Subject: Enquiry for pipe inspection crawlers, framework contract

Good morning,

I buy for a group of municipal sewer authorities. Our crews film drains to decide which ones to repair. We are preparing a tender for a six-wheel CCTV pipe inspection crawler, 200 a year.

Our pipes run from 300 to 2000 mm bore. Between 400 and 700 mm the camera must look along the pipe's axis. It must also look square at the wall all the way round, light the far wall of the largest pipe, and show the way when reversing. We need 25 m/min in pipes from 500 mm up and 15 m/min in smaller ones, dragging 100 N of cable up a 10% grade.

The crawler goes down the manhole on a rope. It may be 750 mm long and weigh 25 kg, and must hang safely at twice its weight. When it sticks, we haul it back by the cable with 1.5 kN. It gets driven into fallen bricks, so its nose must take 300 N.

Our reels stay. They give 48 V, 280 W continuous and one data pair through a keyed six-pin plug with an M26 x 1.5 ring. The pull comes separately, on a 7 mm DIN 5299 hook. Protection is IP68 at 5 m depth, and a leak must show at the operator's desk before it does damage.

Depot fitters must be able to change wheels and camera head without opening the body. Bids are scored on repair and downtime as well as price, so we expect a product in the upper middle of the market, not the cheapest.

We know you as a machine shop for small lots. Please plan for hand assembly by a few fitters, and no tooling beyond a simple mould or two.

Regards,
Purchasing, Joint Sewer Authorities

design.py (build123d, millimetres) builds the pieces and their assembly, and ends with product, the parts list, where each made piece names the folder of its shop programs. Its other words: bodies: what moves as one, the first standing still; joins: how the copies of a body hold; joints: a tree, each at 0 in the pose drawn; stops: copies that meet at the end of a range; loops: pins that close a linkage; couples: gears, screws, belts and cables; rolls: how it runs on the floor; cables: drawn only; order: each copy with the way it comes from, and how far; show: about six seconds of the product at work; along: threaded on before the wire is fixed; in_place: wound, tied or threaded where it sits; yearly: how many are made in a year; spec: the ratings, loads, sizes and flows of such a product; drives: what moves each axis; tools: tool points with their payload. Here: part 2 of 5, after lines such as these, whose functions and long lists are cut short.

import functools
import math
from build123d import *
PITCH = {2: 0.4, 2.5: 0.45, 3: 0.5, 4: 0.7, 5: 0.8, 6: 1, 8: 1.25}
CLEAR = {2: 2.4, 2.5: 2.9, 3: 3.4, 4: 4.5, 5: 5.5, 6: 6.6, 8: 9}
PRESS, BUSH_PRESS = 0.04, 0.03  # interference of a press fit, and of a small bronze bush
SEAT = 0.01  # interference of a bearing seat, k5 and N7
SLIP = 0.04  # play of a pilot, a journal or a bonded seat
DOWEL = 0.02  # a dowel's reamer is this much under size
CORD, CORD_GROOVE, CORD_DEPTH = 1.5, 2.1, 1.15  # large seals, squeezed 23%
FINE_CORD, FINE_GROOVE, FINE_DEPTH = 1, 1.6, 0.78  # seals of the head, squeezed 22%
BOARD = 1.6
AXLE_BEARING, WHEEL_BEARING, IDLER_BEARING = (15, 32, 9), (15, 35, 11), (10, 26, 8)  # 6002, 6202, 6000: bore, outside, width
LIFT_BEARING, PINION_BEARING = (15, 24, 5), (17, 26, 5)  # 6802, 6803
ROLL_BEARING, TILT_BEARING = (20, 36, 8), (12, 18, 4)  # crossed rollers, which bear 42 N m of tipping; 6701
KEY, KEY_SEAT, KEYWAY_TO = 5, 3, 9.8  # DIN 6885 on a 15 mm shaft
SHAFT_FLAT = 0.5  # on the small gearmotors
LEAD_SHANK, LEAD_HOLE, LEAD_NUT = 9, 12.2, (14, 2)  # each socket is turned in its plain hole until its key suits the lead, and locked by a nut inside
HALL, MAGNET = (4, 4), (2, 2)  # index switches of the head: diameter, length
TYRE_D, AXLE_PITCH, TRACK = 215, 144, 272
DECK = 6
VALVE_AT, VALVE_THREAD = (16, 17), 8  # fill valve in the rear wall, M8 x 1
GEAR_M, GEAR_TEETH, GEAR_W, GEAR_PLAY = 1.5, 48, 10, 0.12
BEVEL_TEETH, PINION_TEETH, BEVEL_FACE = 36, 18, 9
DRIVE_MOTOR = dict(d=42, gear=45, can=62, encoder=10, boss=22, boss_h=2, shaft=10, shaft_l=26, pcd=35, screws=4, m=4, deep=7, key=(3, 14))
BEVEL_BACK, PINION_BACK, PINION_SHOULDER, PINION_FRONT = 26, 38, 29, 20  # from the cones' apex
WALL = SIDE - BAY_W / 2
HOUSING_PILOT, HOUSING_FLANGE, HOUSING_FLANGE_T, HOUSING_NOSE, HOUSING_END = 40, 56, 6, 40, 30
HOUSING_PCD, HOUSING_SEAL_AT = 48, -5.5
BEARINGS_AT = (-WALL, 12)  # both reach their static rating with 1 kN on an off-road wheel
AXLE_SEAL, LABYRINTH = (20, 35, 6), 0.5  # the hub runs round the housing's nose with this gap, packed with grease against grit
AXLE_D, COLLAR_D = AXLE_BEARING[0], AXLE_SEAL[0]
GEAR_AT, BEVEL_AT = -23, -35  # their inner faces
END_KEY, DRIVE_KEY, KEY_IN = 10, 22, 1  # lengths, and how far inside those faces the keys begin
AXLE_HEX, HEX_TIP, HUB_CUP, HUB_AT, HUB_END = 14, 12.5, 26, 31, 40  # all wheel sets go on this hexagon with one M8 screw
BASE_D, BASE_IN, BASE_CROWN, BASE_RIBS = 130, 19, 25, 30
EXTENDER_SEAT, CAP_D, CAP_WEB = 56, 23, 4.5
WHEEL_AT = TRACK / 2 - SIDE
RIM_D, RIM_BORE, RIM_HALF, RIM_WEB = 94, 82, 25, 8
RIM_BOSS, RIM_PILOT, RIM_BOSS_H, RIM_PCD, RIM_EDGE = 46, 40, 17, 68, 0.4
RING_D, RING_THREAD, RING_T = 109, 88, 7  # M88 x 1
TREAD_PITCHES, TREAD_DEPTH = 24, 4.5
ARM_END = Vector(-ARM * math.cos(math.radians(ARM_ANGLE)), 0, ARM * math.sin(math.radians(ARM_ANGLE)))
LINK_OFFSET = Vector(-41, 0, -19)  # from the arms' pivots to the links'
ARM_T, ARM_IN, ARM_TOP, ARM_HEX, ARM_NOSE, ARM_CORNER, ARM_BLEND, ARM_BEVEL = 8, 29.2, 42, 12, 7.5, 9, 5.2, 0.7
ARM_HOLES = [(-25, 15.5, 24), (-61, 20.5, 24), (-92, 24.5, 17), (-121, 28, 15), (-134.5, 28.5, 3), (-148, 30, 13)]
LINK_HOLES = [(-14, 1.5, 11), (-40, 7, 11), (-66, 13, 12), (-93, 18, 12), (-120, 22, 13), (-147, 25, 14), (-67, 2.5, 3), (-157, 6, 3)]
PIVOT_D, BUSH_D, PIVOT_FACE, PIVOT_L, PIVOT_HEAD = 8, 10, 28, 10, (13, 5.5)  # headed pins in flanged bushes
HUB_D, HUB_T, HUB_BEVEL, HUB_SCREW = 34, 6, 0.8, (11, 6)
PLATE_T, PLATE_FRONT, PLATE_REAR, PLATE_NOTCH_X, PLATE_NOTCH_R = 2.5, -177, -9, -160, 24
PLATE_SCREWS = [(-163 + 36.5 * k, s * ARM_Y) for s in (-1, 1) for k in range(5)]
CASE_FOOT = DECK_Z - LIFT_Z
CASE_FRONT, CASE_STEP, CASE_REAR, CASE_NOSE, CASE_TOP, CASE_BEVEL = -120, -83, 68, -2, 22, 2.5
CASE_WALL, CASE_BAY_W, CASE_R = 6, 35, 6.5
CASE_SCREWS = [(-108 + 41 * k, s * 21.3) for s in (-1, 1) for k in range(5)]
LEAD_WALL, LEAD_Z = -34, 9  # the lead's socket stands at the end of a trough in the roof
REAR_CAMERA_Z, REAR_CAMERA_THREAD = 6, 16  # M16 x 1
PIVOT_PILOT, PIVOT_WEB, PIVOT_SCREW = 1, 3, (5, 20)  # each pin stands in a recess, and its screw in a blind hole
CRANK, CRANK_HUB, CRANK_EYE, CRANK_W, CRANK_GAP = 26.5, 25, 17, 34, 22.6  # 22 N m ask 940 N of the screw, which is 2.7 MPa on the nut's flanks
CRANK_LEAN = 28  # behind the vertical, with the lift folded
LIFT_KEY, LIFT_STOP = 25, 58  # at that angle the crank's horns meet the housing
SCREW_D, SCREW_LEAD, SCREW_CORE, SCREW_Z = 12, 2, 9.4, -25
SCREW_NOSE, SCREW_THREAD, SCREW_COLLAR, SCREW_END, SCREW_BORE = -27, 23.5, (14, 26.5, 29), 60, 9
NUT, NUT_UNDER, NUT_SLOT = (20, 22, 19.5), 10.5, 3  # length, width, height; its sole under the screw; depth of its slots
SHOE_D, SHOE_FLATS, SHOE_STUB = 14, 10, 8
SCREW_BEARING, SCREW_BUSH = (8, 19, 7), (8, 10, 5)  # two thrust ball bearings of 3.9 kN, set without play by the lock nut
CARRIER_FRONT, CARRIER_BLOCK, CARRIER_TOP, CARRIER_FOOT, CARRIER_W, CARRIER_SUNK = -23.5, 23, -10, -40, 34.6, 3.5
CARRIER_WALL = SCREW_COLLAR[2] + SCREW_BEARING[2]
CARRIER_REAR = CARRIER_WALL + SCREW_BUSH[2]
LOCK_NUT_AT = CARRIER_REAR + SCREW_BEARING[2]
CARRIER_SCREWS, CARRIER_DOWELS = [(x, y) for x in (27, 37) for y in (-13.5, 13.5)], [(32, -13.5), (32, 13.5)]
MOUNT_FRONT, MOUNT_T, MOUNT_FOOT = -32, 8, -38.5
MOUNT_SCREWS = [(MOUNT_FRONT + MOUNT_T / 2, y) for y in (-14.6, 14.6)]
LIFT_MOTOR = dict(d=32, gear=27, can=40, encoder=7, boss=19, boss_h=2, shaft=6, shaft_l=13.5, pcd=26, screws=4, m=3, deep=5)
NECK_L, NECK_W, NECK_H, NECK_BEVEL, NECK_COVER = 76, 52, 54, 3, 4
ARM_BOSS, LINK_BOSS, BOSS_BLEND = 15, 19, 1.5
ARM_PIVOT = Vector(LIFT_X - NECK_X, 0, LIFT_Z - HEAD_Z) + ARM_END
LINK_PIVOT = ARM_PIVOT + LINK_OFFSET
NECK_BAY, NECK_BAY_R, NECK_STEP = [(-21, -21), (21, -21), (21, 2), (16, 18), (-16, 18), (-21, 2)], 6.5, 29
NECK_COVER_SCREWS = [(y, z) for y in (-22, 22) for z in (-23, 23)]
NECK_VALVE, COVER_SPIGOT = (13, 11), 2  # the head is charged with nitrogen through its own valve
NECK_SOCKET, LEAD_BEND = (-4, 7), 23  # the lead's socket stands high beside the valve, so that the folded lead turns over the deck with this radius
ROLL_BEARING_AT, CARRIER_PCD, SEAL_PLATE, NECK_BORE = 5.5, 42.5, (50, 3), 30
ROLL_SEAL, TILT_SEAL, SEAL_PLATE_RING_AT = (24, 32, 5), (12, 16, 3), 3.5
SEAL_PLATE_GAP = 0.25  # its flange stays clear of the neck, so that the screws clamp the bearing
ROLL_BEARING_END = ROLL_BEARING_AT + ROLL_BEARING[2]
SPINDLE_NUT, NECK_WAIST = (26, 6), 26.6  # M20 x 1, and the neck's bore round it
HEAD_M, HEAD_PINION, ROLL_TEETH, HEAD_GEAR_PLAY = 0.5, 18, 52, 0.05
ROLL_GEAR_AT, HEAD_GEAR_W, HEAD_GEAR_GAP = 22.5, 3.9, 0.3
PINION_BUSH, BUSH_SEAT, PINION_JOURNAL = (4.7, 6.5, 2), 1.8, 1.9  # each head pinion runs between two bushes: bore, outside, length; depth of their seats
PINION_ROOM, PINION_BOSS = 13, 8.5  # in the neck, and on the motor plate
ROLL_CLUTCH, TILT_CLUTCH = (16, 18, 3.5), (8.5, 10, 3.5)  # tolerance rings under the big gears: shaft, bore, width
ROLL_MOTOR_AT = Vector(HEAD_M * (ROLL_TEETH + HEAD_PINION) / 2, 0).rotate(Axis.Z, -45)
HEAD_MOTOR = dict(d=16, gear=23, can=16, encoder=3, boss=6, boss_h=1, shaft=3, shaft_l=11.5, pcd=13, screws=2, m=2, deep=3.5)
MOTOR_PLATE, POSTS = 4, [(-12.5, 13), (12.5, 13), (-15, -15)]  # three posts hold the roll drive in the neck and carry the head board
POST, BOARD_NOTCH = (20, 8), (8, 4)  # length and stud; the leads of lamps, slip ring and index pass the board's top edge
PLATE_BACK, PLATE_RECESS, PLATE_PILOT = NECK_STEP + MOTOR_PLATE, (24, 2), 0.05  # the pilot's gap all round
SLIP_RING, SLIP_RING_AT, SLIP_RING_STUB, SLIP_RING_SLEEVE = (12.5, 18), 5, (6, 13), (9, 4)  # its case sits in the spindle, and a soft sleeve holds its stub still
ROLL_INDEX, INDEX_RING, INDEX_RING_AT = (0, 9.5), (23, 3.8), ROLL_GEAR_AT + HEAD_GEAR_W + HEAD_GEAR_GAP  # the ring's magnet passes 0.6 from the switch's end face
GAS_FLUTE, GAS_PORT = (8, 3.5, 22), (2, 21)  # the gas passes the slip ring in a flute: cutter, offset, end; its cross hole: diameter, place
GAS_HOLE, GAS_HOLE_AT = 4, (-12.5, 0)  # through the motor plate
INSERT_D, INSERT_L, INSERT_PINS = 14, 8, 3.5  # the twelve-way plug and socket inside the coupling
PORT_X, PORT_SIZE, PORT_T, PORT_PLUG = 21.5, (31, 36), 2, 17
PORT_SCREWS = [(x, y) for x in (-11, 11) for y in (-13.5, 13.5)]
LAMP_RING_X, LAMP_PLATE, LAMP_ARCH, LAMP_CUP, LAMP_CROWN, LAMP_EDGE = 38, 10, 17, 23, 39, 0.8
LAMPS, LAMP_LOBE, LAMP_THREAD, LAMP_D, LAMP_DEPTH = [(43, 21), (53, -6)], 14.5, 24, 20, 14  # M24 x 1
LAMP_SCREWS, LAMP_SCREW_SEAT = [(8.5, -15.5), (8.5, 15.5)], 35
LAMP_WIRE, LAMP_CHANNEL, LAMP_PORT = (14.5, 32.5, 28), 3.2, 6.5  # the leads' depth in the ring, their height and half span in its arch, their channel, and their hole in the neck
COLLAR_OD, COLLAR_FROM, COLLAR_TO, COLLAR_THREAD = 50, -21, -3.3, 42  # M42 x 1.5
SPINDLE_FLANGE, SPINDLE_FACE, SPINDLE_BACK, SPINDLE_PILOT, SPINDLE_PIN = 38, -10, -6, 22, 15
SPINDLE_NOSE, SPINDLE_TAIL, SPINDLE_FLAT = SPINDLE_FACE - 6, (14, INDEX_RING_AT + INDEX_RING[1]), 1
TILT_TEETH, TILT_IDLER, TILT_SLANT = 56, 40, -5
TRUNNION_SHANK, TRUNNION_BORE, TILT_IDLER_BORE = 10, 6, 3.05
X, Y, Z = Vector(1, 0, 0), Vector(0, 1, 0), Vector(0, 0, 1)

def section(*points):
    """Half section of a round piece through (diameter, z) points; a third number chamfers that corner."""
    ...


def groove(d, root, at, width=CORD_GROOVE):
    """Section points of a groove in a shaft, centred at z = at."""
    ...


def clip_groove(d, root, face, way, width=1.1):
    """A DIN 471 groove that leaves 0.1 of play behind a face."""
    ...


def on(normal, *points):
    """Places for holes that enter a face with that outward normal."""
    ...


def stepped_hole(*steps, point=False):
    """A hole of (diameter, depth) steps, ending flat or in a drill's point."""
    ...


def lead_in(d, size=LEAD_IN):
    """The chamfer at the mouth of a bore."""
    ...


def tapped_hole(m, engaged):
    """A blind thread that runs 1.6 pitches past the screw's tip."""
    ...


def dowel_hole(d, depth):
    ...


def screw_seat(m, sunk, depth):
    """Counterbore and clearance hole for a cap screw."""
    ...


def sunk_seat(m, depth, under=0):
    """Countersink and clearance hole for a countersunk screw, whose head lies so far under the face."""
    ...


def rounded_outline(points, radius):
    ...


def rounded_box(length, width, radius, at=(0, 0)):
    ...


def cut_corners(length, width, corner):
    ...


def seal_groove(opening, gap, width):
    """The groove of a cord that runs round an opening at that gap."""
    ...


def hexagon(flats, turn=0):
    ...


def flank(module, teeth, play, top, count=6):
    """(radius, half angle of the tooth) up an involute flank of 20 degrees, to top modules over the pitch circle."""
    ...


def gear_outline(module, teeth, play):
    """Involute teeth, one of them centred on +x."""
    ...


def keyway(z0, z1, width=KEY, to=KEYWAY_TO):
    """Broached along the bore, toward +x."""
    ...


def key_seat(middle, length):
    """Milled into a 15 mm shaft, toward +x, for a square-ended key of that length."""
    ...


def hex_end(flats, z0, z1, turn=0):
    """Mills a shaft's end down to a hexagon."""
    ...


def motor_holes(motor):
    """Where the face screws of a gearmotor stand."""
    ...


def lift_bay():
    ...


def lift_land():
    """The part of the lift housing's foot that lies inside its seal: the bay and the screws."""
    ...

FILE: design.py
def make_bevel(teeth, mate, front, back, hub, bore):
    """A stock straight bevel gear: the apex is the origin, the back lies toward +z, a gap faces +x."""
    angle = math.atan2(teeth, mate)
    cone = GEAR_M * math.hypot(teeth, mate) / 2
    along, outward = Vector(math.sin(angle), 0, math.cos(angle)), Vector(math.cos(angle), 0, -math.sin(angle))
    virtual, small = teeth / math.cos(angle), 1 - BEVEL_FACE / cone
    rim = [(along * cone + outward * h * GEAR_M) * f for f, h in ((small, -2), (small, 1), (1, 1), (1, -2.5))]
    side = [(r * math.cos(math.pi / virtual - a) - GEAR_M * virtual / 2, r * math.sin(math.pi / virtual - a)) for r, a in flank(GEAR_M, virtual, 0.2, 1.6)]
    gap = [along * cone + outward * h + Y * w for h, w in side + [(h, -w) for h, w in side[::-1]]]
    with BuildPart() as bevel:
        revolve(section((bore, front), (2 * rim[0].X, front), *[(2 * p.X, p.Z) for p in rim[(abs(rim[0].Z - front) < 0.01):]], (hub, rim[3].Z), (hub, back, 0.5), (bore, back)), Axis.Z)
        with PolarLocations(0, teeth):
            add(Solid.make_loft([Wire.make_polygon([p * f for p in gap]) for f in (small - 0.08, 1.03)], ruled=True), mode=Mode.SUBTRACT)
    return bevel.part


def make_bevel_wheel():
    with BuildPart() as wheel:
        add(make_bevel(BEVEL_TEETH, PINION_TEETH, BEVEL_BACK - (GEAR_AT - BEVEL_AT), BEVEL_BACK, 30, AXLE_D + 0.02))
        keyway(0, BEVEL_BACK)
        with on(Z, (0, 0, BEVEL_BACK)):
            lead_in(AXLE_D + 0.02, 0.8)
    return wheel.part


def make_bevel_pinion():
    """Bought finished, with its keyway and with its hub ground for the bearing."""
    bore, seat, key = DRIVE_MOTOR["shaft"], PINION_BEARING[0] + SEAT, DRIVE_MOTOR["key"][0]
    with BuildPart() as pinion:
        add(make_bevel(PINION_TEETH, BEVEL_TEETH, PINION_FRONT, PINION_BACK, 19.8, bore + 0.02))
        revolve(section((seat, PINION_SHOULDER), (21, PINION_SHOULDER), (21, PINION_BACK), (seat - 1, PINION_BACK), (seat, PINION_BACK - 0.5)), Axis.Z, mode=Mode.SUBTRACT)
        keyway(PINION_FRONT, PINION_BACK, key, bore / 2 + 1.4)
    return pinion.part


def make_axle_gear():
    hub = -WALL - 0.1 - GEAR_AT
    with BuildPart() as gear:
        extrude(gear_outline(GEAR_M, GEAR_TEETH, GEAR_PLAY), GEAR_W, dir=Z)
        Cylinder(KEYWAY_TO - 0.1, hub, align=(Align.CENTER, Align.CENTER, Align.MIN))  # a spacer, which the keyway cuts through
        Hole(AXLE_D / 2 + 0.015)
        with on(Z, (0, 0, hub)):
            lead_in(AXLE_D + 0.03, 0.8)
        keyway(0, hub)
        with PolarLocations(22.5, 6, 30):
            Hole(7)
    return gear.part


def make_idler_gear():
    outside, width = IDLER_BEARING[1:]
    with BuildPart() as gear:
        extrude(gear_outline(GEAR_M, GEAR_TEETH, GEAR_PLAY), GEAR_W, dir=Z)
        revolve(section((0, 0), (outside + 1, 0), (outside - SEAT, 0.5), (outside - SEAT, width + 1), (outside - 4, width + 1), (outside - 4, GEAR_W), (0, GEAR_W)), Axis.Z, mode=Mode.SUBTRACT)
        with PolarLocations(23.5, 6, 30):
            Hole(6)
    return gear.part


def make_idler_pin():
    """Pressed through the side wall, with sealant under its head; the bearing's inner ring stands still, so it slides on (g6)."""
    d, face = IDLER_BEARING[0] - SEAT, GEAR_AT + 1
    shoulder = face + IDLER_BEARING[2]
    with BuildPart() as pin:
        revolve(section((0, face - 3), (d, face - 3, 0.5), *clip_groove(d, 9.6, face, -1), (d, shoulder), (12 + PRESS, shoulder, 0.4), (12 + PRESS, 0), (16, 0), (16, 2, 0.5), (0, 2)), Axis.Z)
    return pin.part


def make_axle_housing():
    inner, outer, pilot, shoulder = AXLE_BEARING[1] - SEAT, WHEEL_BEARING[1] - SEAT, HOUSING_PILOT - SLIP, AXLE_BEARING[2] - WALL
    with BuildPart() as housing:
        revolve(section((inner, -WALL, 0.5), (pilot, -WALL, 0.8), *groove(pilot, HOUSING_PILOT - 2 * CORD_DEPTH, HOUSING_SEAL_AT), (pilot, 0), (HOUSING_FLANGE, 0), (HOUSING_FLANGE, HOUSING_FLANGE_T, 0.5),
                        (HOUSING_NOSE, HOUSING_FLANGE_T), (HOUSING_NOSE, HOUSING_END, 0.5), (outer, HOUSING_END, 0.5), (outer, BEARINGS_AT[1]), (28, BEARINGS_AT[1]), (28, shoulder), (inner, shoulder)), Axis.Z)
        with PolarLocations(HOUSING_PCD / 2, 4, 45):
            Hole(CLEAR[4] / 2)
    return housing.part


def make_axle(inner, seat, key):
    """Hardened to 50 HRC under its bearings and its seal."""
    d, collar = AXLE_D + SEAT, BEARINGS_AT[1] + WHEEL_BEARING[2]
    corners, tip = AXLE_HEX * 2 / math.sqrt(3) - 0.2, seat - 0.5
    with BuildPart() as axle:
        revolve(section((0, inner - 3), (d, inner - 3, 1), *clip_groove(d, 14.3, inner, -1), (d, collar), (COLLAR_D, collar, 0.5), (COLLAR_D, HUB_AT, 0.3), (corners, HUB_AT), (corners, tip, (corners - HEX_TIP) / 2), (0, tip)), Axis.Z)
        hex_end(AXLE_HEX - SLIP, HUB_AT, tip)
        key_seat(inner + KEY_IN + key / 2, key)
        with on(Z, (0, 0, tip)):
            tapped_hole(8, 11)
    return axle.part


def make_end_axle():
    return make_axle(GEAR_AT, EXTENDER_SEAT, END_KEY)


def make_drive_axle():
    return make_axle(BEVEL_AT, HUB_END, DRIVE_KEY)


# ---- Wheels
def base_hub_outside():
    return (96, BASE_IN), (96, HUB_CUP), (84, 32), (54, 32), (46, 35), (26, 35), (26, HUB_END, 0.5)


def make_base_hub():
    collar = HOUSING_NOSE + 2 * LABYRINTH
    with BuildPart() as hub:
        revolve(section((AXLE_HEX - 1, HUB_AT + 1.1), (AXLE_HEX + 1.2, HUB_AT), (collar, HUB_AT), (collar, HUB_CUP, 0.5), (84, HUB_CUP), (84, BASE_IN, 0.5), *base_hub_outside(), (AXLE_HEX - 1, HUB_END)), Axis.Z)
        extrude(hexagon(AXLE_HEX + SLIP), HUB_END, dir=Z, mode=Mode.SUBTRACT)
    return hub.part


def make_base_tyre():
    """Domed to the pipe's wall, and vulcanised onto its hub."""
    r, face = BASE_D / 2, HUB_END - 1
    inside = [(d / 2, z) for d, z, *_ in base_hub_outside()[:-1]]
    with BuildPart() as tyre:
        with BuildSketch(Plane.XZ):
            with BuildLine():
                Polyline((r - 7, BASE_IN), *inside, (inside[-1][0], face), (46, face))
                RadiusArc((46, face), (r, BASE_CROWN), 20)
                RadiusArc((r, BASE_CROWN), (r - 7, BASE_IN), 7.5)
            make_face()
        revolve(axis=Axis.Z)
        with BuildSketch(Plane.XZ, mode=Mode.PRIVATE) as valley:
            with BuildLine():
                Polyline((r - 3.5, BASE_CROWN), (r - 6, BASE_IN - 1), (r + 2, BASE_IN - 1), (r + 2, face + 1), (39, face + 1), (42, face - 2))
                RadiusArc((42, face - 2), (r - 3.5, BASE_CROWN), 23)
            make_face()
        with PolarLocations(0, BASE_RIBS):
            add(Pos(0, 2, 0) * Solid.extrude(valley.sketch.face(), (0, -4, 0)), mode=Mode.SUBTRACT)
    return tyre.part


def make_wheel_cap():
    with BuildPart() as cap:
        revolve(section((CLEAR[8], 0), (CAP_D, 0), (CAP_D, 2, 0.5), (16, 2), (16, 13, 0.4), (13.5, 13), (13.5, CAP_WEB), (CLEAR[8], CAP_WEB)), Axis.Z)
    return cap.part


def make_end_cap():
    """Its flat side clamps the extender. Without extenders it is turned over, and its skirt reaches over the hexagon and clamps the base wheel with the same screw"""
    top = CAP_WEB + EXTENDER_SEAT - HUB_END
    with BuildPart() as cap:
        revolve(section((CLEAR[8], 0), (CAP_D, 0), (CAP_D, top, 0.5), (17, top), (17, CAP_WEB), (CLEAR[8], CAP_WEB)), Axis.Z)
    return cap.part


def make_wheel_extender():
    with BuildPart() as extender:
        revolve(section((0, HUB_END), (30, HUB_END, 0.5), (30, 48), (38, 52), (38, WHEEL_AT - 9), (RIM_BORE - 2, WHEEL_AT - 9, 0.5), (RIM_BORE - 2, WHEEL_AT, 0.5), (RIM_PILOT - SLIP, WHEEL_AT),
                        (RIM_PILOT - SLIP, WHEEL_AT + 4, 0.8), (26, WHEEL_AT + 4, 0.5), (26, EXTENDER_SEAT), (0, EXTENDER_SEAT)), Axis.Z)
        extrude(hexagon(AXLE_HEX + SLIP), EXTENDER_SEAT, dir=Z, mode=Mode.SUBTRACT)
        with on(-Z, (0, 0, HUB_END)):
            lead_in(AXLE_HEX, 0.6)
        with PolarLocations(RIM_PCD / 2, 4):
            Hole(2.5)  # M5
    return extender.part


def make_rim():
    """The wheel's middle plane is z = 0."""
    bead = RIM_HALF - RING_T
    end = [(RIM_D, bead), (RING_THREAD - 1.6, bead), (RING_THREAD - 1.6, bead + 2), (RING_THREAD, bead + 2), (RING_THREAD, RIM_HALF, 0.7), (RIM_BORE, RIM_HALF, RIM_EDGE)]
    with BuildPart() as rim:
        revolve(section(*end, (RIM_BORE, RIM_WEB), (RIM_BOSS, RIM_WEB), (RIM_BOSS, RIM_BOSS_H, RIM_EDGE), (RIM_PILOT, RIM_BOSS_H, RIM_EDGE), (RIM_PILOT, 0, 0.5), (RIM_BORE, 0), *[(d, -z, *c) for d, z, *c in end[::-1]]), Axis.Z)
        with PolarLocations(RIM_PCD / 2, 4):
            Hole(CLEAR[5] / 2)
    return rim.part


def make_bead_ring():
    """Screws onto the rim by its knurled edge, and holds the tyre's bead."""
    with BuildPart() as ring:
        revolve(section((RING_THREAD, 0), (RING_D, 0, 1), (RING_D, RING_T, 0.5), (RING_THREAD, RING_T)), Axis.Z)
    return ring.part


def make_tyre():
    """Foam-filled knobby tyre: stepped bars from each shoulder to the crown, the two sides half a pitch apart."""
    r, step = TYRE_D / 2, 360 / TREAD_PITCHES
    crown, bore, bead = r - TREAD_DEPTH, RIM_D / 2 - 1.2, RIM_HALF - RING_T + 0.8  # stretched onto the rim and squeezed between its rings
    blocks = [(0, 0.6, [(88, 31.5), (96, 29.5), (r - 5.5, 23), (r - 2.8, 16), (92, 16), (86, 26)]),
              (0.25, 0.58, [(r - 2.2, 14), (r - 0.4, 6), (92, 6), (92, 14)]),
              (0.5, 0.34, [(r - 0.6, 6.5), (r, 1), (r, -2), (92, -2), (92, 6.5)]),
              (0.72, 0.16, [(85, 31.8), (93, 30), (98.5, 25), (90, 23), (83, 28)])]  # start and length in pitches, section
    with BuildPart() as tyre:
        with BuildSketch(Plane.XZ):
            with BuildLine():
                Polyline((bore, 0), (bore, bead), (RING_D / 2 + 0.1, bead), (RING_D / 2 + 0.6, RIM_HALF - 1.5))
                ThreePointArc((RING_D / 2 + 0.6, RIM_HALF - 1.5), (76, 31), (90, 28.5))
                RadiusArc((90, 28.5), (crown - 4.5, 20), 15)
                RadiusArc((crown - 4.5, 20), (crown, 0), 47)
                Line((crown, 0), (bore, 0))
            make_face()
            mirror(about=Plane.XZ)
        revolve(axis=Axis.Z)
        lugs = [Rot(0, 0, step * (start + (side < 0) / 2)) * Solid.revolve(section(*[(2 * x, side * z) for x, z in points]), step * length, Axis.Z) for side in (-1, 1) for start, length, points in blocks]
        with PolarLocations(0, TREAD_PITCHES, 1):
            add(lugs)
    return tyre.part


# ---- Lift
def pivot_hole():
    """The pin's recess, and a thread that ends on a flat floor short of the sealed room."""
    m, length = PIVOT_SCREW
    tip = length - PIVOT_WEB - PIVOT_L
    stepped_hole((PIVOT_D, PIVOT_PILOT), (m, tip + 1.5 * PITCH[m] + 0.05), (m - PITCH[m], tip + 3 * PITCH[m] + 0.1))


def make_pivot_pin():
    """The face of housing or neck is z = 0. Its foot takes the shear in the recess, and the screw through it only clamps."""
    d, (head, height), (m, _) = PIVOT_D - 0.03, PIVOT_HEAD, PIVOT_SCREW
    with BuildPart() as pin:
        revolve(section((m + 0.2, -PIVOT_PILOT), (d, -PIVOT_PILOT), (d, PIVOT_L), (head, PIVOT_L), (head, PIVOT_L + height, 0.6),
                        (2 * m, PIVOT_L + height), (2 * m, PIVOT_L + PIVOT_WEB), (m + 0.2, PIVOT_L + PIVOT_WEB)), Axis.Z)
    return pin.part


def make_lift_housing():
    half, inner = PIVOT_FACE, CASE_BAY_W
    with BuildPart() as case:
        with BuildSketch(Plane.XZ):
            Polygon((CASE_FRONT, CASE_FOOT), (CASE_REAR, CASE_FOOT), (CASE_REAR, CASE_TOP), (CASE_STEP, CASE_TOP), (CASE_STEP, CASE_NOSE), (CASE_FRONT, CASE_NOSE), align=None)
        extrude(amount=half, both=True)
        chamfer(case.edges().filter_by(Axis.X).group_by(Axis.Z)[-1], CASE_BEVEL)
        extrude(Plane.XY.offset(CASE_NOSE) * rounded_box(LEAD_WALL - CASE_FRONT, inner, 8.5, ((LEAD_WALL + CASE_FRONT) / 2, 0)), CASE_TOP - CASE_NOSE, dir=Z, mode=Mode.SUBTRACT)  # trough
        foot = Plane.XY.offset(CASE_FOOT)
        extrude(foot * lift_bay(), CARRIER_TOP - CASE_FOOT, dir=Z, mode=Mode.SUBTRACT)
        rooms = [(CASE_FRONT + CASE_WALL, MOUNT_FRONT, inner, CASE_NOSE - 3),  # motor
                 (LEAD_WALL - 12, 0, 16, CASE_NOSE - 3),  # leads, over the motor's mount
                 (LEAD_WALL + CASE_WALL, 0, 29.5, CASE_TOP - 4),  # the socket's nut
                 (0, CASE_REAR - CASE_WALL, 16, CASE_TOP - 4),  # leads, over the crank
                 (-20, 21.5, inner, CASE_TOP - 4),  # crank
                 (CARRIER_REAR + 1, CASE_REAR - CASE_WALL, inner, CASE_TOP - 4)]  # rear camera
        for x0, x1, width, ceiling in rooms:
            extrude(foot * rounded_box(x1 - x0, width, CASE_R, ((x0 + x1) / 2, 0)), ceiling - CASE_FOOT, dir=Z, mode=Mode.SUBTRACT)
        extrude(foot * seal_groove(lift_land(), 2, CORD_GROOVE), CORD_DEPTH, dir=Z, mode=Mode.SUBTRACT)
        with on(-Z, *[(x, y, CASE_FOOT) for x, y in CASE_SCREWS]):
            tapped_hole(3, 12 - DECK)
        for screws, seat in ((CARRIER_SCREWS, CARRIER_FOOT + CARRIER_SUNK), (MOUNT_SCREWS, MOUNT_FOOT)):
            with on(-Z, *[(x, y, CARRIER_TOP) for x, y in screws]):
                tapped_hole(3, 35 + seat - CARRIER_TOP)
        with on(-Z, *[(x, y, CARRIER_TOP) for x, y in CARRIER_DOWELS]):
            stepped_hole((4 + 0.02, 5), (3.8, 6), point=True)
        with on(Y, (0, half, 0)):
            stepped_hole((LIFT_BEARING[1] - SEAT, 2 * half))
        for s in (-1, 1):
            with on(s * Y, s * half * Y):
                lead_in(LIFT_BEARING[1])
            with on(s * Y, LINK_OFFSET + s * half * Y):
                pivot_hole()
        with on(-X, (LEAD_WALL, 0, LEAD_Z)):
            stepped_hole((LEAD_HOLE, CASE_WALL))
        with on(X, (CASE_REAR, 0, REAR_CAMERA_Z)):
            stepped_hole((REAR_CAMERA_THREAD, CASE_WALL + 1))
    return case.part


def make_screw_carrier():
    """Its block takes the screw's thrust into two dowels, and its tongue keeps the nut from turning."""
    bed = SCREW_Z - NUT_UNDER - 0.1
    with BuildPart() as carrier:
        with BuildSketch(Plane.XZ):
            Polygon((CARRIER_FRONT, CARRIER_FOOT), (CARRIER_REAR, CARRIER_FOOT), (CARRIER_REAR, CARRIER_TOP), (CARRIER_BLOCK, CARRIER_TOP), (CARRIER_BLOCK, bed), (CARRIER_FRONT, bed), align=None)
        extrude(amount=CARRIER_W / 2, both=True)
        with on(-X, (CARRIER_BLOCK, 0, SCREW_Z)):
            stepped_hole((SCREW_BEARING[1] + SLIP, CARRIER_WALL - CARRIER_BLOCK), (SCREW_BUSH[1], CARRIER_REAR - CARRIER_BLOCK))
            lead_in(SCREW_BEARING[1] + SLIP, 0.3)
        with on(-Z, *[(x, y, CARRIER_FOOT) for x, y in CARRIER_SCREWS]):
            screw_seat(3, CARRIER_SUNK, CARRIER_TOP - CARRIER_FOOT)
        with on(Z, *[(x, y, CARRIER_TOP) for x, y in CARRIER_DOWELS]):
            dowel_hole(4, 6)
    return carrier.part


def make_motor_mount():
    """The lift motor's face lies on z = 0, and x is up."""
    top, foot, m = CARRIER_TOP - SCREW_Z, MOUNT_FOOT - SCREW_Z, LIFT_MOTOR["m"]
    with BuildPart() as mount:
        with Locations((foot, 0, 0)):
            Box(top - foot, CARRIER_W, MOUNT_T, align=(Align.MIN, Align.CENTER, Align.MIN))
        with on(-Z, (0, 0, 0)):
            stepped_hole((LIFT_MOTOR["boss"] + SLIP, LIFT_MOTOR["boss_h"] + 0.5), (13, MOUNT_T))
            lead_in(LIFT_MOTOR["boss"] + SLIP, 0.3)
        with on(Z, *[p + MOUNT_T * Z for p in motor_holes(LIFT_MOTOR)]):
            screw_seat(m, MOUNT_T / 2, MOUNT_T)
        with on(X, *[(top, y, x - MOUNT_FRONT) for x, y in MOUNT_SCREWS]):
            stepped_hole((CLEAR[3], top - foot))
    return mount.part


def make_lift_screw():
    """Right hand; the motor's shaft drives it by its flat, and floats lengthwise in the bore."""
    journal, (collar, start, end) = SCREW_BEARING[0], SCREW_COLLAR
    thread_from = LOCK_NUT_AT - 1
    with BuildPart() as screw:
        revolve(section((0, SCREW_NOSE), (SCREW_CORE, SCREW_NOSE, 0.4), (SCREW_CORE, -SCREW_THREAD - 1), (SCREW_D, -SCREW_THREAD - 1, 1), (SCREW_D, SCREW_THREAD), (SCREW_CORE, SCREW_THREAD), (SCREW_CORE, start), (collar, start),
                        (collar, end, 0.3), (journal - 0.02, end), (journal - 0.02, thread_from), (journal, thread_from), (journal, SCREW_END, 0.8), (0, SCREW_END)), Axis.Z)
        extrude(Plane.XY.offset(SCREW_NOSE) * flat_bore(LIFT_MOTOR), SCREW_BORE, dir=Z, mode=Mode.SUBTRACT)
        with on(-Z, (-SHAFT_FLAT / 2, 0, SCREW_NOSE)):
            stepped_hole((LIFT_MOTOR["shaft"] - SHAFT_FLAT, SCREW_BORE + 2), point=True)
    return screw.part


def make_lift_nut():
    """The screw runs along z, and x is up; the shoes slide in its two slots."""
    length, width, height = NUT
    with BuildPart() as nut:
        with Locations((-NUT_UNDER, 0, 0)):
            Box(height, width, length, align=(Align.MIN, Align.CENTER, Align.CENTER))
        with Locations((0, width / 2, 0), (0, -width / 2, 0)):
            Box(2 * height, 2 * NUT_SLOT, SHOE_FLATS + 0.06, mode=Mode.SUBTRACT)
        Hole(SCREW_D / 2)
    return nut.part


def make_shoe():
    """Its stub turns in the crank, whose cheek begins at z = 0; the flats of its round head slide in the nut."""
    head, stub = (CRANK_GAP - NUT[1]) / 2 + NUT_SLOT - 0.1, (CRANK_W - CRANK_GAP) / 2 - 0.2
    with BuildPart() as shoe:
        revolve(section((0, -head), (SHOE_D, -head), (SHOE_D, 0), (SHOE_STUB - SLIP, 0), (SHOE_STUB - SLIP, stub, 0.4), (0, stub)), Axis.Z)
        Box(SHOE_FLATS, 2 * SHOE_D, 2 * SHOE_D, mode=Mode.INTERSECT)
    return shoe.part


def make_lift_crank():
    """A fork round the nut. It hangs toward -y, and its horns stand toward -x."""
    hub, eye, lean = CRANK_HUB / 2, CRANK_EYE / 2, LIFT_STOP - CRANK_LEAN
    stopped = lambda x, y: Vector(x, y).rotate(Axis.Z, lean)  # a point, as it lies when the horns are on their stop
    pin, front = Vector(0, -CRANK), -CRANK * math.sin(math.radians(lean)) - eye
    side = Vector(1, 0).rotate(Axis.Z, -math.degrees(math.asin((hub - eye) / CRANK)))
    with BuildPart() as crank:
        with BuildSketch() as outline:
            with BuildLine():
                ThreePointArc(side * hub, (0, hub), stopped(-hub, 0))
                Polyline(stopped(-hub, 0), stopped(-hub, CARRIER_TOP), stopped(front, CARRIER_TOP), pin + stopped(-eye, 0))
                ThreePointArc(pin + stopped(-eye, 0), pin - eye * Y, pin + side * eye)
                Line(pin + side * eye, side * hub)
            make_face()
            fillet(outline.vertices().sort_by_distance(stopped(-hub, CARRIER_TOP))[0], 3.2)
        extrude(amount=CRANK_W / 2, both=True)
        with Locations((0, -hub - 0.5, 0)):
            Box(4 * CRANK, 2 * CRANK, CRANK_GAP, align=(Align.CENTER, Align.MAX, Align.CENTER), mode=Mode.SUBTRACT)
        Hole(LIFT_BEARING[0] / 2 + 0.015)
        with Locations(pin):
            Hole(SHOE_STUB / 2)
        for s in (-1, 1):
            with on(s * Z, s * CRANK_W / 2 * Z):
                lead_in(LIFT_BEARING[0] + 0.03, 0.3)
        keyway(-CRANK_W / 2, CRANK_W / 2)
    return crank.part


def make_lift_shaft():
    d, end, corners = LIFT_BEARING[0] + SEAT, ARM_IN + ARM_T + HUB_T, ARM_HEX * 2 / math.sqrt(3) - 0.2
    half = [(d, ARM_IN, 0.3), (corners, ARM_IN), (corners, end, 0.6), (0, end)]
    with BuildPart() as shaft:
        revolve(section(*[(a, -z, *c) for a, z, *c in half[::-1]], *half), Axis.Z)
        hex_end(ARM_HEX - SLIP, ARM_IN, end, -CRANK_LEAN)
        hex_end(ARM_HEX - SLIP, -end, -ARM_IN, -CRANK_LEAN)
        key_seat(0, LIFT_KEY)
    return shaft.part


def rim_edges(plate):
    """The outlines and the windows of both its faces."""
    return [edge for face in plate.faces().filter_by(Axis.Z) for wire in face.wires() for edge in wire.edges()
            if wire.is_same(face.outer_wire()) or edge.geom_type == GeomType.CIRCLE and edge.radius > BUSH_D / 2 + 0.1]


def kinks(sketch):
    """The corners of its outline that are not blended yet."""
    edges = sketch.face().outer_wire().order_edges()
    return [sketch.vertices().sort_by_distance(a @ 1)[0] for a, b in zip(edges, edges[1:] + edges[:1]) if (a % 1).get_angle(b % 0) > 0.5]


def make_upper_arm():
    """Lies in x and y, with the lift shaft at the origin; one piece serves both sides."""
    x, y, boss = ARM_END.X, ARM_END.Z, 16
    with BuildPart() as arm:
        with BuildSketch() as outline:
            with BuildLine():
                Polyline((4, 0), (4, ARM_TOP), (PLATE_FRONT - 1, ARM_TOP), (PLATE_FRONT - 5, y + ARM_NOSE), (x, y + ARM_NOSE), (x, y - ARM_NOSE))
                ThreePointArc((x, y - ARM_NOSE), (-115, 16), (-6, -boss + 1.5))
                Line((-6, -boss + 1.5), (4, 0))
            make_face()
            fillet(outline.vertices().sort_by_distance((4, ARM_TOP))[0], ARM_CORNER)
            Circle(boss)
            with Locations((x, y)):
                Circle(ARM_NOSE)
                Circle(BUSH_D / 2, mode=Mode.SUBTRACT)
            fillet(kinks(outline), ARM_BLEND)
            for a, b, d in ARM_HOLES:
                with Locations((a, b)):
                    Circle(d / 2, mode=Mode.SUBTRACT)
            add(hexagon(ARM_HEX + SLIP), mode=Mode.SUBTRACT)
        extrude(amount=ARM_T / 2, both=True)
        chamfer(rim_edges(arm), ARM_BEVEL)
        with on(Y, *[(a, ARM_TOP, 0) for a, b in PLATE_SCREWS if b > 0]):
            tapped_hole(2.5, 6 - PLATE_T)
    return arm.part


def make_lower_link():
    """Lies in x and y, with its rear pivot at the origin; one piece serves both sides."""
    x, y, nose, heel, pad = ARM_END.X, ARM_END.Z, 9, 8, 8
    stop = Vector(x - LINK_OFFSET.X, y - LINK_OFFSET.Z - ARM_NOSE - pad)
    with BuildPart() as link:
        with BuildSketch() as outline:
            with BuildLine():
                ThreePointArc((2, heel - 0.3), (-94, 29.5), (x, y + nose - 0.1))
                Polyline((x, y + nose - 0.1), (x - 5.6, y - 7), (-184, 3))
                ThreePointArc((-184, 3), (-90, 0), (-0.8, 0.1 - heel))
                Line((-0.8, 0.1 - heel), (2, heel - 0.3))
            make_face()
            with Locations(stop):
                Circle(pad)  # the folded arm's nose lies on this pad
            fillet(outline.vertices().filter_by(lambda v: (Vector(v) - stop).length < pad + 0.1), ARM_BLEND)
            Circle(heel)
            with Locations((x, y)):
                Circle(nose)
            fillet(kinks(outline), ARM_BLEND)
            with Locations((0, 0), (x, y)):
                Circle(BUSH_D / 2, mode=Mode.SUBTRACT)
            for a, b, d in LINK_HOLES:
                with Locations((a, b)):
                    Circle(d / 2, mode=Mode.SUBTRACT)
        extrude(amount=ARM_T / 2, both=True)
        chamfer(rim_edges(link), ARM_BEVEL)
    return link.part


def make_arm_hub():
    """A slit collar that holds an arm on the lift shaft; it slides on with the arm's play, which its screw takes up."""
    x, y = HUB_SCREW
    with BuildPart() as hub:
        Cylinder(HUB_D / 2, HUB_T)
        chamfer(hub.edges().filter_by(GeomType.CIRCLE), HUB_BEVEL)
        with BuildSketch():
            add(hexagon(ARM_HEX + SLIP))
            Rectangle(HUB_D, 1.6, align=(Align.MIN, Align.CENTER))
            add(rounded_box(HUB_D, HUB_D, 1.5, (x - 4.3 + HUB_D / 2, y + HUB_D / 2)))
        extrude(amount=HUB_T / 2, both=True, mode=Mode.SUBTRACT)
        with on(Y, (x, y, 0)):
            stepped_hole((CLEAR[3], y), (3, HUB_D))
    return hub.part


def make_top_plate():
    half = ARM_IN + ARM_T
    prong = half - PLATE_NOTCH_R
    with BuildPart() as plate:
        with BuildSketch() as outline:
            add(rounded_box(PLATE_REAR - PLATE_FRONT, 2 * half, 3, ((PLATE_FRONT + PLATE_REAR) / 2, 0)))
            with Locations((PLATE_NOTCH_X, 0)):
                Circle(PLATE_NOTCH_R, mode=Mode.SUBTRACT)
                Rectangle(half, 2 * PLATE_NOTCH_R, align=(Align.MAX, Align.CENTER), mode=Mode.SUBTRACT)
            fillet(outline.vertices().group_by(Axis.X)[0].filter_by(lambda v: abs(v.Y) < half - 4), 0.7 * prong)
        extrude(amount=PLATE_T)
        with on(Z, *[(x, y, PLATE_T) for x, y in PLATE_SCREWS]):
            sunk_seat(2.5, PLATE_T)
    return plate.part


# ---- Neck and lamp ring
def neck_bay():
    return rounded_outline(NECK_BAY, NECK_BAY_R)


def port_groove():
    """For an O-ring of 10 x 1."""
    return seal_groove(Face(Wire.make_circle(4)), 1.5, FINE_GROOVE)

def make_neck():
    top, gear_floor = NECK_H / 2, ROLL_GEAR_AT - HEAD_GEAR_GAP
    with BuildPart() as neck:
        extrude(Plane.YZ * cut_corners(NECK_W, NECK_H, NECK_BEVEL), NECK_L, dir=X)
        with BuildSketch(Plane.XZ):
            with Locations((ARM_PIVOT.X, ARM_PIVOT.Z)):
                Circle(ARM_BOSS / 2)
            with Locations((LINK_PIVOT.X, LINK_PIVOT.Z)):
                Circle(LINK_BOSS / 2)
        extrude(amount=PIVOT_FACE, both=True)
        fillet(neck.edges().filter_by(GeomType.CIRCLE).group_by(SortBy.RADIUS)[-1].sort_by(Axis.Y)[1:3], BOSS_BLEND)
        extrude(Plane.YZ.offset(NECK_STEP) * neck_bay(), NECK_L, dir=X, mode=Mode.SUBTRACT)
        with on(-X, (0, 0, 0)):
            stepped_hole((ROLL_BEARING[1] + SEAT, ROLL_BEARING_END), (NECK_BORE, ROLL_BEARING_END + 1), (NECK_WAIST, NECK_STEP))
            lead_in(ROLL_BEARING[1])
        with BuildSketch(Plane.YZ.offset(gear_floor)):
            Circle(NECK_BORE / 2)
            with Locations(ROLL_MOTOR_AT):
                Circle(PINION_ROOM / 2)
        extrude(amount=NECK_STEP - gear_floor, mode=Mode.SUBTRACT)
        with on(X, (gear_floor, ROLL_MOTOR_AT.X, ROLL_MOTOR_AT.Y)):
            stepped_hole((PINION_BUSH[1], BUSH_SEAT), (PINION_BUSH[1] - 0.5, BUSH_SEAT + 0.6))
        with on(X, *[(NECK_STEP, y, z) for y, z in POSTS]):
            tapped_hole(2.5, POST[1] - MOTOR_PLATE)
        extrude(Plane.YZ.offset(NECK_L) * seal_groove(neck_bay(), 1.6, FINE_GROOVE), FINE_DEPTH, dir=-X, mode=Mode.SUBTRACT)
        with on(X, *[(NECK_L, y, z) for y, z in NECK_COVER_SCREWS]):
            tapped_hole(2.5, 8 - NECK_COVER)
        with on(-X, (0, 0, 0)):
            with PolarLocations(CARRIER_PCD / 2, 4, 45):
                tapped_hole(2.5, 8 - SEAL_PLATE[1])
        for s in (-1, 1):
            with on(s * Y, ARM_PIVOT + s * PIVOT_FACE * Y, LINK_PIVOT + s * PIVOT_FACE * Y):
                pivot_hole()
        with on(Z, (LAMP_RING_X + LAMP_SCREWS[0][0], 0, top)):
            stepped_hole((LAMP_PORT, 12))  # passes the lamps' plug
        extrude(Plane.XY.offset(top) * Pos(LAMP_RING_X + LAMP_SCREWS[0][0], 0) * port_groove(), FINE_DEPTH, dir=-Z, mode=Mode.SUBTRACT)
        extrude(Plane.XY.offset(top) * rounded_box(*PORT_SIZE, 3.2, (PORT_X, 0)), PORT_T, dir=-Z, mode=Mode.SUBTRACT)
        with on(Z, (PORT_X, 0, top - PORT_T)):
            stepped_hole((6, 14))
        extrude(Plane.XY.offset(top - PORT_T) * Pos(PORT_X, 0) * port_groove(), FINE_DEPTH, dir=-Z, mode=Mode.SUBTRACT)
        with on(Z, *[(PORT_X + x, y, top - PORT_T) for x, y in PORT_SCREWS]):
            tapped_hole(2.5, 5 - PORT_T)
        with on(Z, *[(LAMP_RING_X + x, y, top) for x, y in LAMP_SCREWS]):
            tapped_hole(3, 14 - LAMP_SCREW_SEAT + top)
    return neck.part


def round_the_motor(gap):
    """The neck's bay, less the corner where the roll motor stands."""
    with BuildSketch() as outline:
        add(Face(neck_bay().outer_wire().offset_2d(-gap)))
        add(rounded_box(30, 30, 8.5, (ROLL_MOTOR_AT.X + 6, ROLL_MOTOR_AT.Y - 6)), mode=Mode.SUBTRACT)
    return outline.face()


def make_neck_cover():
    with BuildPart() as cover:
        extrude(cut_corners(NECK_W, NECK_H, NECK_BEVEL), NECK_COVER, dir=Z)
        extrude(round_the_motor(0.05), COVER_SPIGOT, dir=-Z)
        with Locations(*NECK_COVER_SCREWS):
            Hole(CLEAR[2.5] / 2)
        with Locations(NECK_SOCKET):
            Hole(LEAD_HOLE / 2)
        with Locations(NECK_VALVE):
            Hole(VALVE_THREAD / 2)
    return cover.part


def make_port_plate():
    with BuildPart() as plate:
        extrude(rounded_box(PORT_SIZE[0] - 0.6, PORT_SIZE[1] - 0.6, 3.2), PORT_T, dir=Z)
        Hole(PORT_PLUG / 2 + 0.5)
        with Locations(*PORT_SCREWS):
            Hole(CLEAR[2.5] / 2)
    return plate.part


def make_purge_plug():
    """Lets the air out of the neck while it is flushed with nitrogen. Once it is shut, the gas sweeps fork and barrel, and leaves at the barrel's screw."""
    with BuildPart() as plug:
        revolve(section((0, -8), (6, -8, 0.7), (6, -2), (4.6, -2), (4.6, 0), (PORT_PLUG, 0), (PORT_PLUG, PORT_T + 0.5, 0.5), (0, PORT_T + 0.5)), Axis.Z)
        with BuildSketch(Plane.XY.offset(PORT_T - 0.7)):
            SlotOverall(10, 1.6, rotation=90)
        extrude(amount=PORT_T, mode=Mode.SUBTRACT)
    return plug.part


def make_seal_plate():
    """Clamps the roll bearing's outer ring, and holds the spindle's seal."""
    (outside, thick), pilot, seat = SEAL_PLATE, ROLL_BEARING[1] - SLIP, ROLL_SEAL[1] - SEAT
    floor = 0.5 - thick + ROLL_SEAL[2]
    with BuildPart() as plate:
        revolve(section((seat, -thick, 0.4), (outside, -thick, 0.4), (outside, -SEAL_PLATE_GAP), (pilot, -SEAL_PLATE_GAP),
                        *groove(pilot, ROLL_BEARING[1] - 2 * FINE_DEPTH, SEAL_PLATE_RING_AT, FINE_GROOVE), (pilot, ROLL_BEARING_AT, 0.4),
                        (NECK_BORE, ROLL_BEARING_AT), (NECK_BORE, floor), (seat, floor)), Axis.Z)
        with on(-Z, (0, 0, -thick)):
            with PolarLocations(CARRIER_PCD / 2, 4, 45):
                sunk_seat(2.5, thick)
    return plate.part


def make_spindle():
    """Hollow for the head's socket and the slip ring, with a flute that leads the gas past both; hardened under its seal."""
    d, land, pilot, seat, (tail, end) = ROLL_BEARING[0], ROLL_SEAL[0], SPINDLE_PILOT - SLIP, ROLL_CLUTCH[0], SPINDLE_TAIL
    socket, case, way = INSERT_D + SLIP, SLIP_RING[0] + 0.1, SLIP_RING_SLEEVE[0]
    nut_end, case_end, (flute, offset, flute_end) = ROLL_BEARING_END + SPINDLE_NUT[1] + 0.5, SLIP_RING_AT + SLIP_RING[1], GAS_FLUTE
    with BuildPart() as spindle:
        revolve(section((socket, SPINDLE_NOSE, 0.5), (pilot, SPINDLE_NOSE, 0.6), *groove(pilot, SPINDLE_PILOT - 2 * CORD_DEPTH, SPINDLE_FACE - 3), (pilot, SPINDLE_FACE), (SPINDLE_FLANGE, SPINDLE_FACE, 0.3),
                        (SPINDLE_FLANGE, SPINDLE_BACK, 0.3), (land, SPINDLE_BACK), (land, ROLL_BEARING_AT, 0.5), (d - SEAT, ROLL_BEARING_AT), (d - SEAT, ROLL_BEARING_END - 0.6), (d - 1.6, ROLL_BEARING_END - 0.6),
                        (d - 1.6, ROLL_BEARING_END + 1.4), (d, ROLL_BEARING_END + 1.4), (d, nut_end, 0.7), (d - 2, nut_end), (d - 2, ROLL_GEAR_AT), (seat, ROLL_GEAR_AT), (seat, INDEX_RING_AT, 0.3), (tail - SLIP, INDEX_RING_AT), (tail - SLIP, end, 0.3),
                        (way, end, 0.3), (way, case_end), (case, case_end), (case, SPINDLE_NOSE + INSERT_L), (socket, SPINDLE_NOSE + INSERT_L)), Axis.Z)
        with on(-Z, (0, SPINDLE_PIN, SPINDLE_FACE)):
            stepped_hole((3 - DOWEL, SPINDLE_BACK - SPINDLE_FACE))
        with on(-Z, (0, offset, SPINDLE_NOSE)):
            stepped_hole((flute, flute_end - SPINDLE_NOSE))
        with on(Y, (0, d / 2, GAS_PORT[1])):
            stepped_hole((GAS_PORT[0], d / 2))
        with Locations((0, (tail - SLIP) / 2 - SPINDLE_FLAT, INDEX_RING_AT)):
            Box(tail, tail, INDEX_RING[1], align=(Align.CENTER, Align.MIN, Align.MIN), mode=Mode.SUBTRACT)
    return spindle.part


def make_index_ring():
    """Holds the roll's magnet clear of the steel spindle, whose flat sets it in line with the coupling's dowel; it also keeps the roll gear on its clutch."""
    (outside, thick), bore = INDEX_RING, SPINDLE_TAIL[0]
    with BuildPart() as ring:
        with BuildSketch():
            Circle(outside / 2)
            Circle(bore / 2, mode=Mode.SUBTRACT)
            with Locations((0, bore / 2 - SPINDLE_FLAT)):
                Rectangle(bore, 2 * SPINDLE_FLAT, align=(Align.CENTER, Align.MIN))
        extrude(amount=thick)
        with on(Z, (*ROLL_INDEX, thick)):
            stepped_hole((MAGNET[0] + 0.1, MAGNET[1] + 0.1))
    return ring.part


def make_spindle_nut():
    """Clamps the roll bearing's inner ring; a tube key takes its four notches."""
    outside, height = SPINDLE_NUT
    with BuildPart() as nut:
        revolve(section((ROLL_BEARING[0], 0), (ROLL_SEAL[0], 0), (ROLL_SEAL[0], 0.6), (outside, 0.6), (outside, height, 0.4), (ROLL_BEARING[0], height)), Axis.Z)
        with on(Z, (0, 0, height)):
            with PolarLocations(outside / 2, 4, 45):
                stepped_hole((3.4, height / 2))
    return nut.part


def insert_pins():
    return [Vector(r, 0).rotate(Axis.Z, 360 * k / count) for r, count in ((4.8, 9), (2.2, 3)) for k in range(count)]


def make_head_socket():
    """Its face is z = 0; the hole in its middle lets the gas through."""
    with BuildPart() as socket:
        revolve(section((1.5, 0), (INSERT_D, 0), (INSERT_D, INSERT_L, 0.4), (1.5, INSERT_L)), Axis.Z)
        with on(-Z, *insert_pins()):
            stepped_hole((1, INSERT_PINS))
    return socket.part


def make_head_plug():
    """Its pins stand on z = 0, and meet their socket after the pilot and the dowel have entered."""
    with BuildPart() as plug:
        revolve(section((1.5, -INSERT_L), (INSERT_D, -INSERT_L, 0.4), (INSERT_D, 0), (1.5, 0)), Axis.Z)
        with Locations(*insert_pins()):
            Cylinder(0.35, INSERT_PINS, align=(Align.CENTER, Align.CENTER, Align.MIN))
    return plug.part


def make_collar():
    """The ring nut that couples the head to the spindle."""
    with BuildPart() as collar:
        revolve(section((COLLAR_THREAD, COLLAR_FROM), (COLLAR_OD, COLLAR_FROM, 0.6), (COLLAR_OD, COLLAR_TO, 0.8), (30, COLLAR_TO), (30, SPINDLE_BACK), (SPINDLE_FLANGE + 0.3, SPINDLE_BACK), (SPINDLE_FLANGE + 0.3, SPINDLE_FACE + 1),
                        (COLLAR_THREAD + 0.6, SPINDLE_FACE + 1), (COLLAR_THREAD + 0.6, SPINDLE_FACE - 2), (COLLAR_THREAD, SPINDLE_FACE - 2)), Axis.Z)
        with on(-Y, (0, -COLLAR_OD / 2, SPINDLE_BACK - 0.5)):
            stepped_hole((3, 3), point=True)  # for a hook spanner
    return collar.part


def make_head_gear(teeth, bore, width):
    with BuildPart() as gear:
        extrude(gear_outline(HEAD_M, teeth, HEAD_GEAR_PLAY), width, dir=Z)
        Hole(bore / 2)
    return gear.part


def make_roll_gear():
    return make_head_gear(ROLL_TEETH, ROLL_CLUTCH[1], HEAD_GEAR_W)


def flat_bore(motor):
    """Fits the motor's shaft and its flat."""
    r = (motor["shaft"] + 0.03) / 2
    with BuildSketch() as bore:
        Circle(r)
        with Locations((r - SHAFT_FLAT, 0)):
            Rectangle(r, 2 * r, align=(Align.MIN, Align.CENTER), mode=Mode.SUBTRACT)
    return bore.face()


def make_head_pinion():
    """Its two journals take the tooth force; the motor's shaft floats in its bore, and only turns it."""
    length = HEAD_GEAR_W + 2 * PINION_JOURNAL
    with BuildPart() as pinion:
        extrude(gear_outline(HEAD_M, HEAD_PINION, HEAD_GEAR_PLAY), HEAD_GEAR_W, dir=Z)
        revolve(section((0, -PINION_JOURNAL), (PINION_BUSH[0] - SLIP, -PINION_JOURNAL, 0.2), (PINION_BUSH[0] - SLIP, length - PINION_JOURNAL, 0.2), (0, length - PINION_JOURNAL)), Axis.Z)
        extrude(Plane.XY.offset(-PINION_JOURNAL) * flat_bore(HEAD_MOTOR), length, dir=Z, mode=Mode.SUBTRACT)
    return pinion.part


def make_pinion_bush():
    """Pressed in on a sizing pin; its seat's floor is z = 0."""
    bore, outside, length = PINION_BUSH
    with BuildPart() as bush:
        revolve(section((bore, 0), (outside + BUSH_PRESS, 0, 0.1), (outside + BUSH_PRESS, length), (bore, length)), Axis.Z)
    return bush.part


def make_tilt_gear():
    return make_head_gear(TILT_TEETH, TILT_CLUTCH[1], HEAD_GEAR_W)


def make_tilt_idler():
    return make_head_gear(TILT_IDLER, TILT_IDLER_BORE, HEAD_GEAR_W)


def roll_motor_screws():
    return [ROLL_MOTOR_AT + p.rotate(Axis.Z, -45) for p in motor_holes(HEAD_MOTOR)]


def make_motor_plate():
    """Its outline pilots it in the neck; the pinion's journals bring the bush in its boss in line with the neck's before the posts are tightened."""
    boss = NECK_STEP - INDEX_RING_AT
    with BuildPart() as plate:
        extrude(Face(neck_bay().outer_wire().offset_2d(-PLATE_PILOT)), MOTOR_PLATE, dir=Z)
        with Locations(ROLL_MOTOR_AT):
            Cylinder(PINION_BOSS / 2, boss, align=(Align.CENTER, Align.CENTER, Align.MAX))
        with on(-Z, (0, 0, 0)):
            stepped_hole(PLATE_RECESS, (SLIP_RING_SLEEVE[0], MOTOR_PLATE))
        with on(-Z, ROLL_MOTOR_AT - boss * Z):
            stepped_hole((PINION_BUSH[1], BUSH_SEAT), (HEAD_MOTOR["boss"] + SLIP, boss + MOTOR_PLATE))
        with on(-Z, *roll_motor_screws()):
            screw_seat(2, 2, MOTOR_PLATE)
        with Locations(ROLL_INDEX):
            Hole(HALL[0] / 2 + 0.05)
        with Locations(GAS_HOLE_AT):
            Hole(GAS_HOLE / 2)
        with Locations(*POSTS):
            Hole(CLEAR[2.5] / 2)
    return plate.part


def make_slip_ring():
    """The capsule's case, open toward +z."""
    d, length = SLIP_RING
    with BuildPart() as case:
        revolve(section((0, 0), (d, 0, 0.3), (d, length, 0.5), (SLIP_RING_STUB[0] + 0.2, length), (SLIP_RING_STUB[0] + 0.2, length - 8), (0, length - 8)), Axis.Z)
    return case.part


def make_slip_ring_rotor():
    (d, stub), length = SLIP_RING_STUB, SLIP_RING[1]
    with BuildPart() as rotor:
        revolve(section((0, length - 7.9), (d, length - 7.9), (d, length + stub, 0.3), (0, length + stub)), Axis.Z)
    return rotor.part


def make_post():
    """Hexagon standoff M2.5, with its stud toward +z."""
    length, stud = POST
    with BuildPart() as post:
        extrude(hexagon(4.5), length, dir=Z)
        revolve(section((0, length), (2.5, length), (2.5, length + stud, 0.3), (0, length + stud)), Axis.Z)
        with on(-Z, (0, 0, 0)):
            stepped_hole((2.5, 7))
    return post.part


def make_head_board():
    outline = round_the_motor(0.6)
    width, depth = BOARD_NOTCH
    with BuildPart() as board:
        extrude(outline, BOARD, dir=Z)
        extrude(rounded_box(width, 2 * depth, 1.5, (0, outline.bounding_box().max.Y)), BOARD, dir=Z, mode=Mode.SUBTRACT)
        with Locations(*POSTS):
            Hole(1.35)
    return board.part


def lamp_places():
    return [(s * y, z) for s in (-1, 1) for y, z in LAMPS]


def lamp_ring_outline():
    """A horseshoe that sits on the neck and lets the lower links through."""
    upper, lower = (Vector(p) for p in LAMPS)
    shoulder, waist, hip = upper + Vector(LAMP_LOBE, 0).rotate(Axis.Z, 81), upper + Vector(LAMP_LOBE, 0).rotate(Axis.Z, 36), lower + Vector(LAMP_LOBE, 0).rotate(Axis.Z, 4)
    inside, window = NECK_W / 2 + 0.1, lower.X - LAMP_LOBE
    with BuildSketch() as outline:
        with BuildLine():
            TangentArc((0, LAMP_CROWN), shoulder, tangent=(1, 0))
            RadiusArc(shoulder, waist, LAMP_LOBE)
            RadiusArc(waist, hip, 52)
            ThreePointArc(hip, lower - Vector(0, LAMP_LOBE), (window, lower.Y))
            FilletPolyline((window, lower.Y), (window, 8), (inside, 8), (inside, NECK_H / 2), (0, NECK_H / 2), radius=3.2)
            Line((0, NECK_H / 2), (0, LAMP_CROWN))
        make_face()
        mirror(about=Plane.YZ)
    return outline.face()


def lamp_lead():
    """From the middle of the arch to the upper right lamp, and on to the lower one."""
    depth, height, span = LAMP_WIRE
    return [Vector(y, z, depth) for y, z in ((0, height), (span, height), *LAMPS)]


def lamp_channel():
    """The floor of the leads' channel"""
    corners = [Vector(p.X, p.Y) for p in lamp_lead()]
    with BuildSketch() as channel:
        for a, b in zip(corners, corners[1:]):
            SlotCenterPoint((a + b) / 2, b, LAMP_CHANNEL)
        mirror(about=Plane.YZ)
    return Plane.XY.offset(LAMP_WIRE[0] - LAMP_CHANNEL / 2) * channel.face()


def make_lamp_potting():
    """Resin, poured round the leads and over the backs of the lamps before the ring goes on the neck."""
    well = LAMP_ARCH - LAMP_SCREWS[0][0] + 2.5
    with BuildPart() as resin:
        extrude(lamp_channel(), LAMP_ARCH - LAMP_WIRE[0] + LAMP_CHANNEL / 2, dir=Z)
        with Locations((0, LAMP_WIRE[1], LAMP_ARCH)):
            Cylinder(LAMP_PORT / 2, well, align=(Align.CENTER, Align.CENTER, Align.MAX))
        with on(-Z, *lamp_places()):
            stepped_hole((LAMP_D, LAMP_DEPTH))
    return resin.part
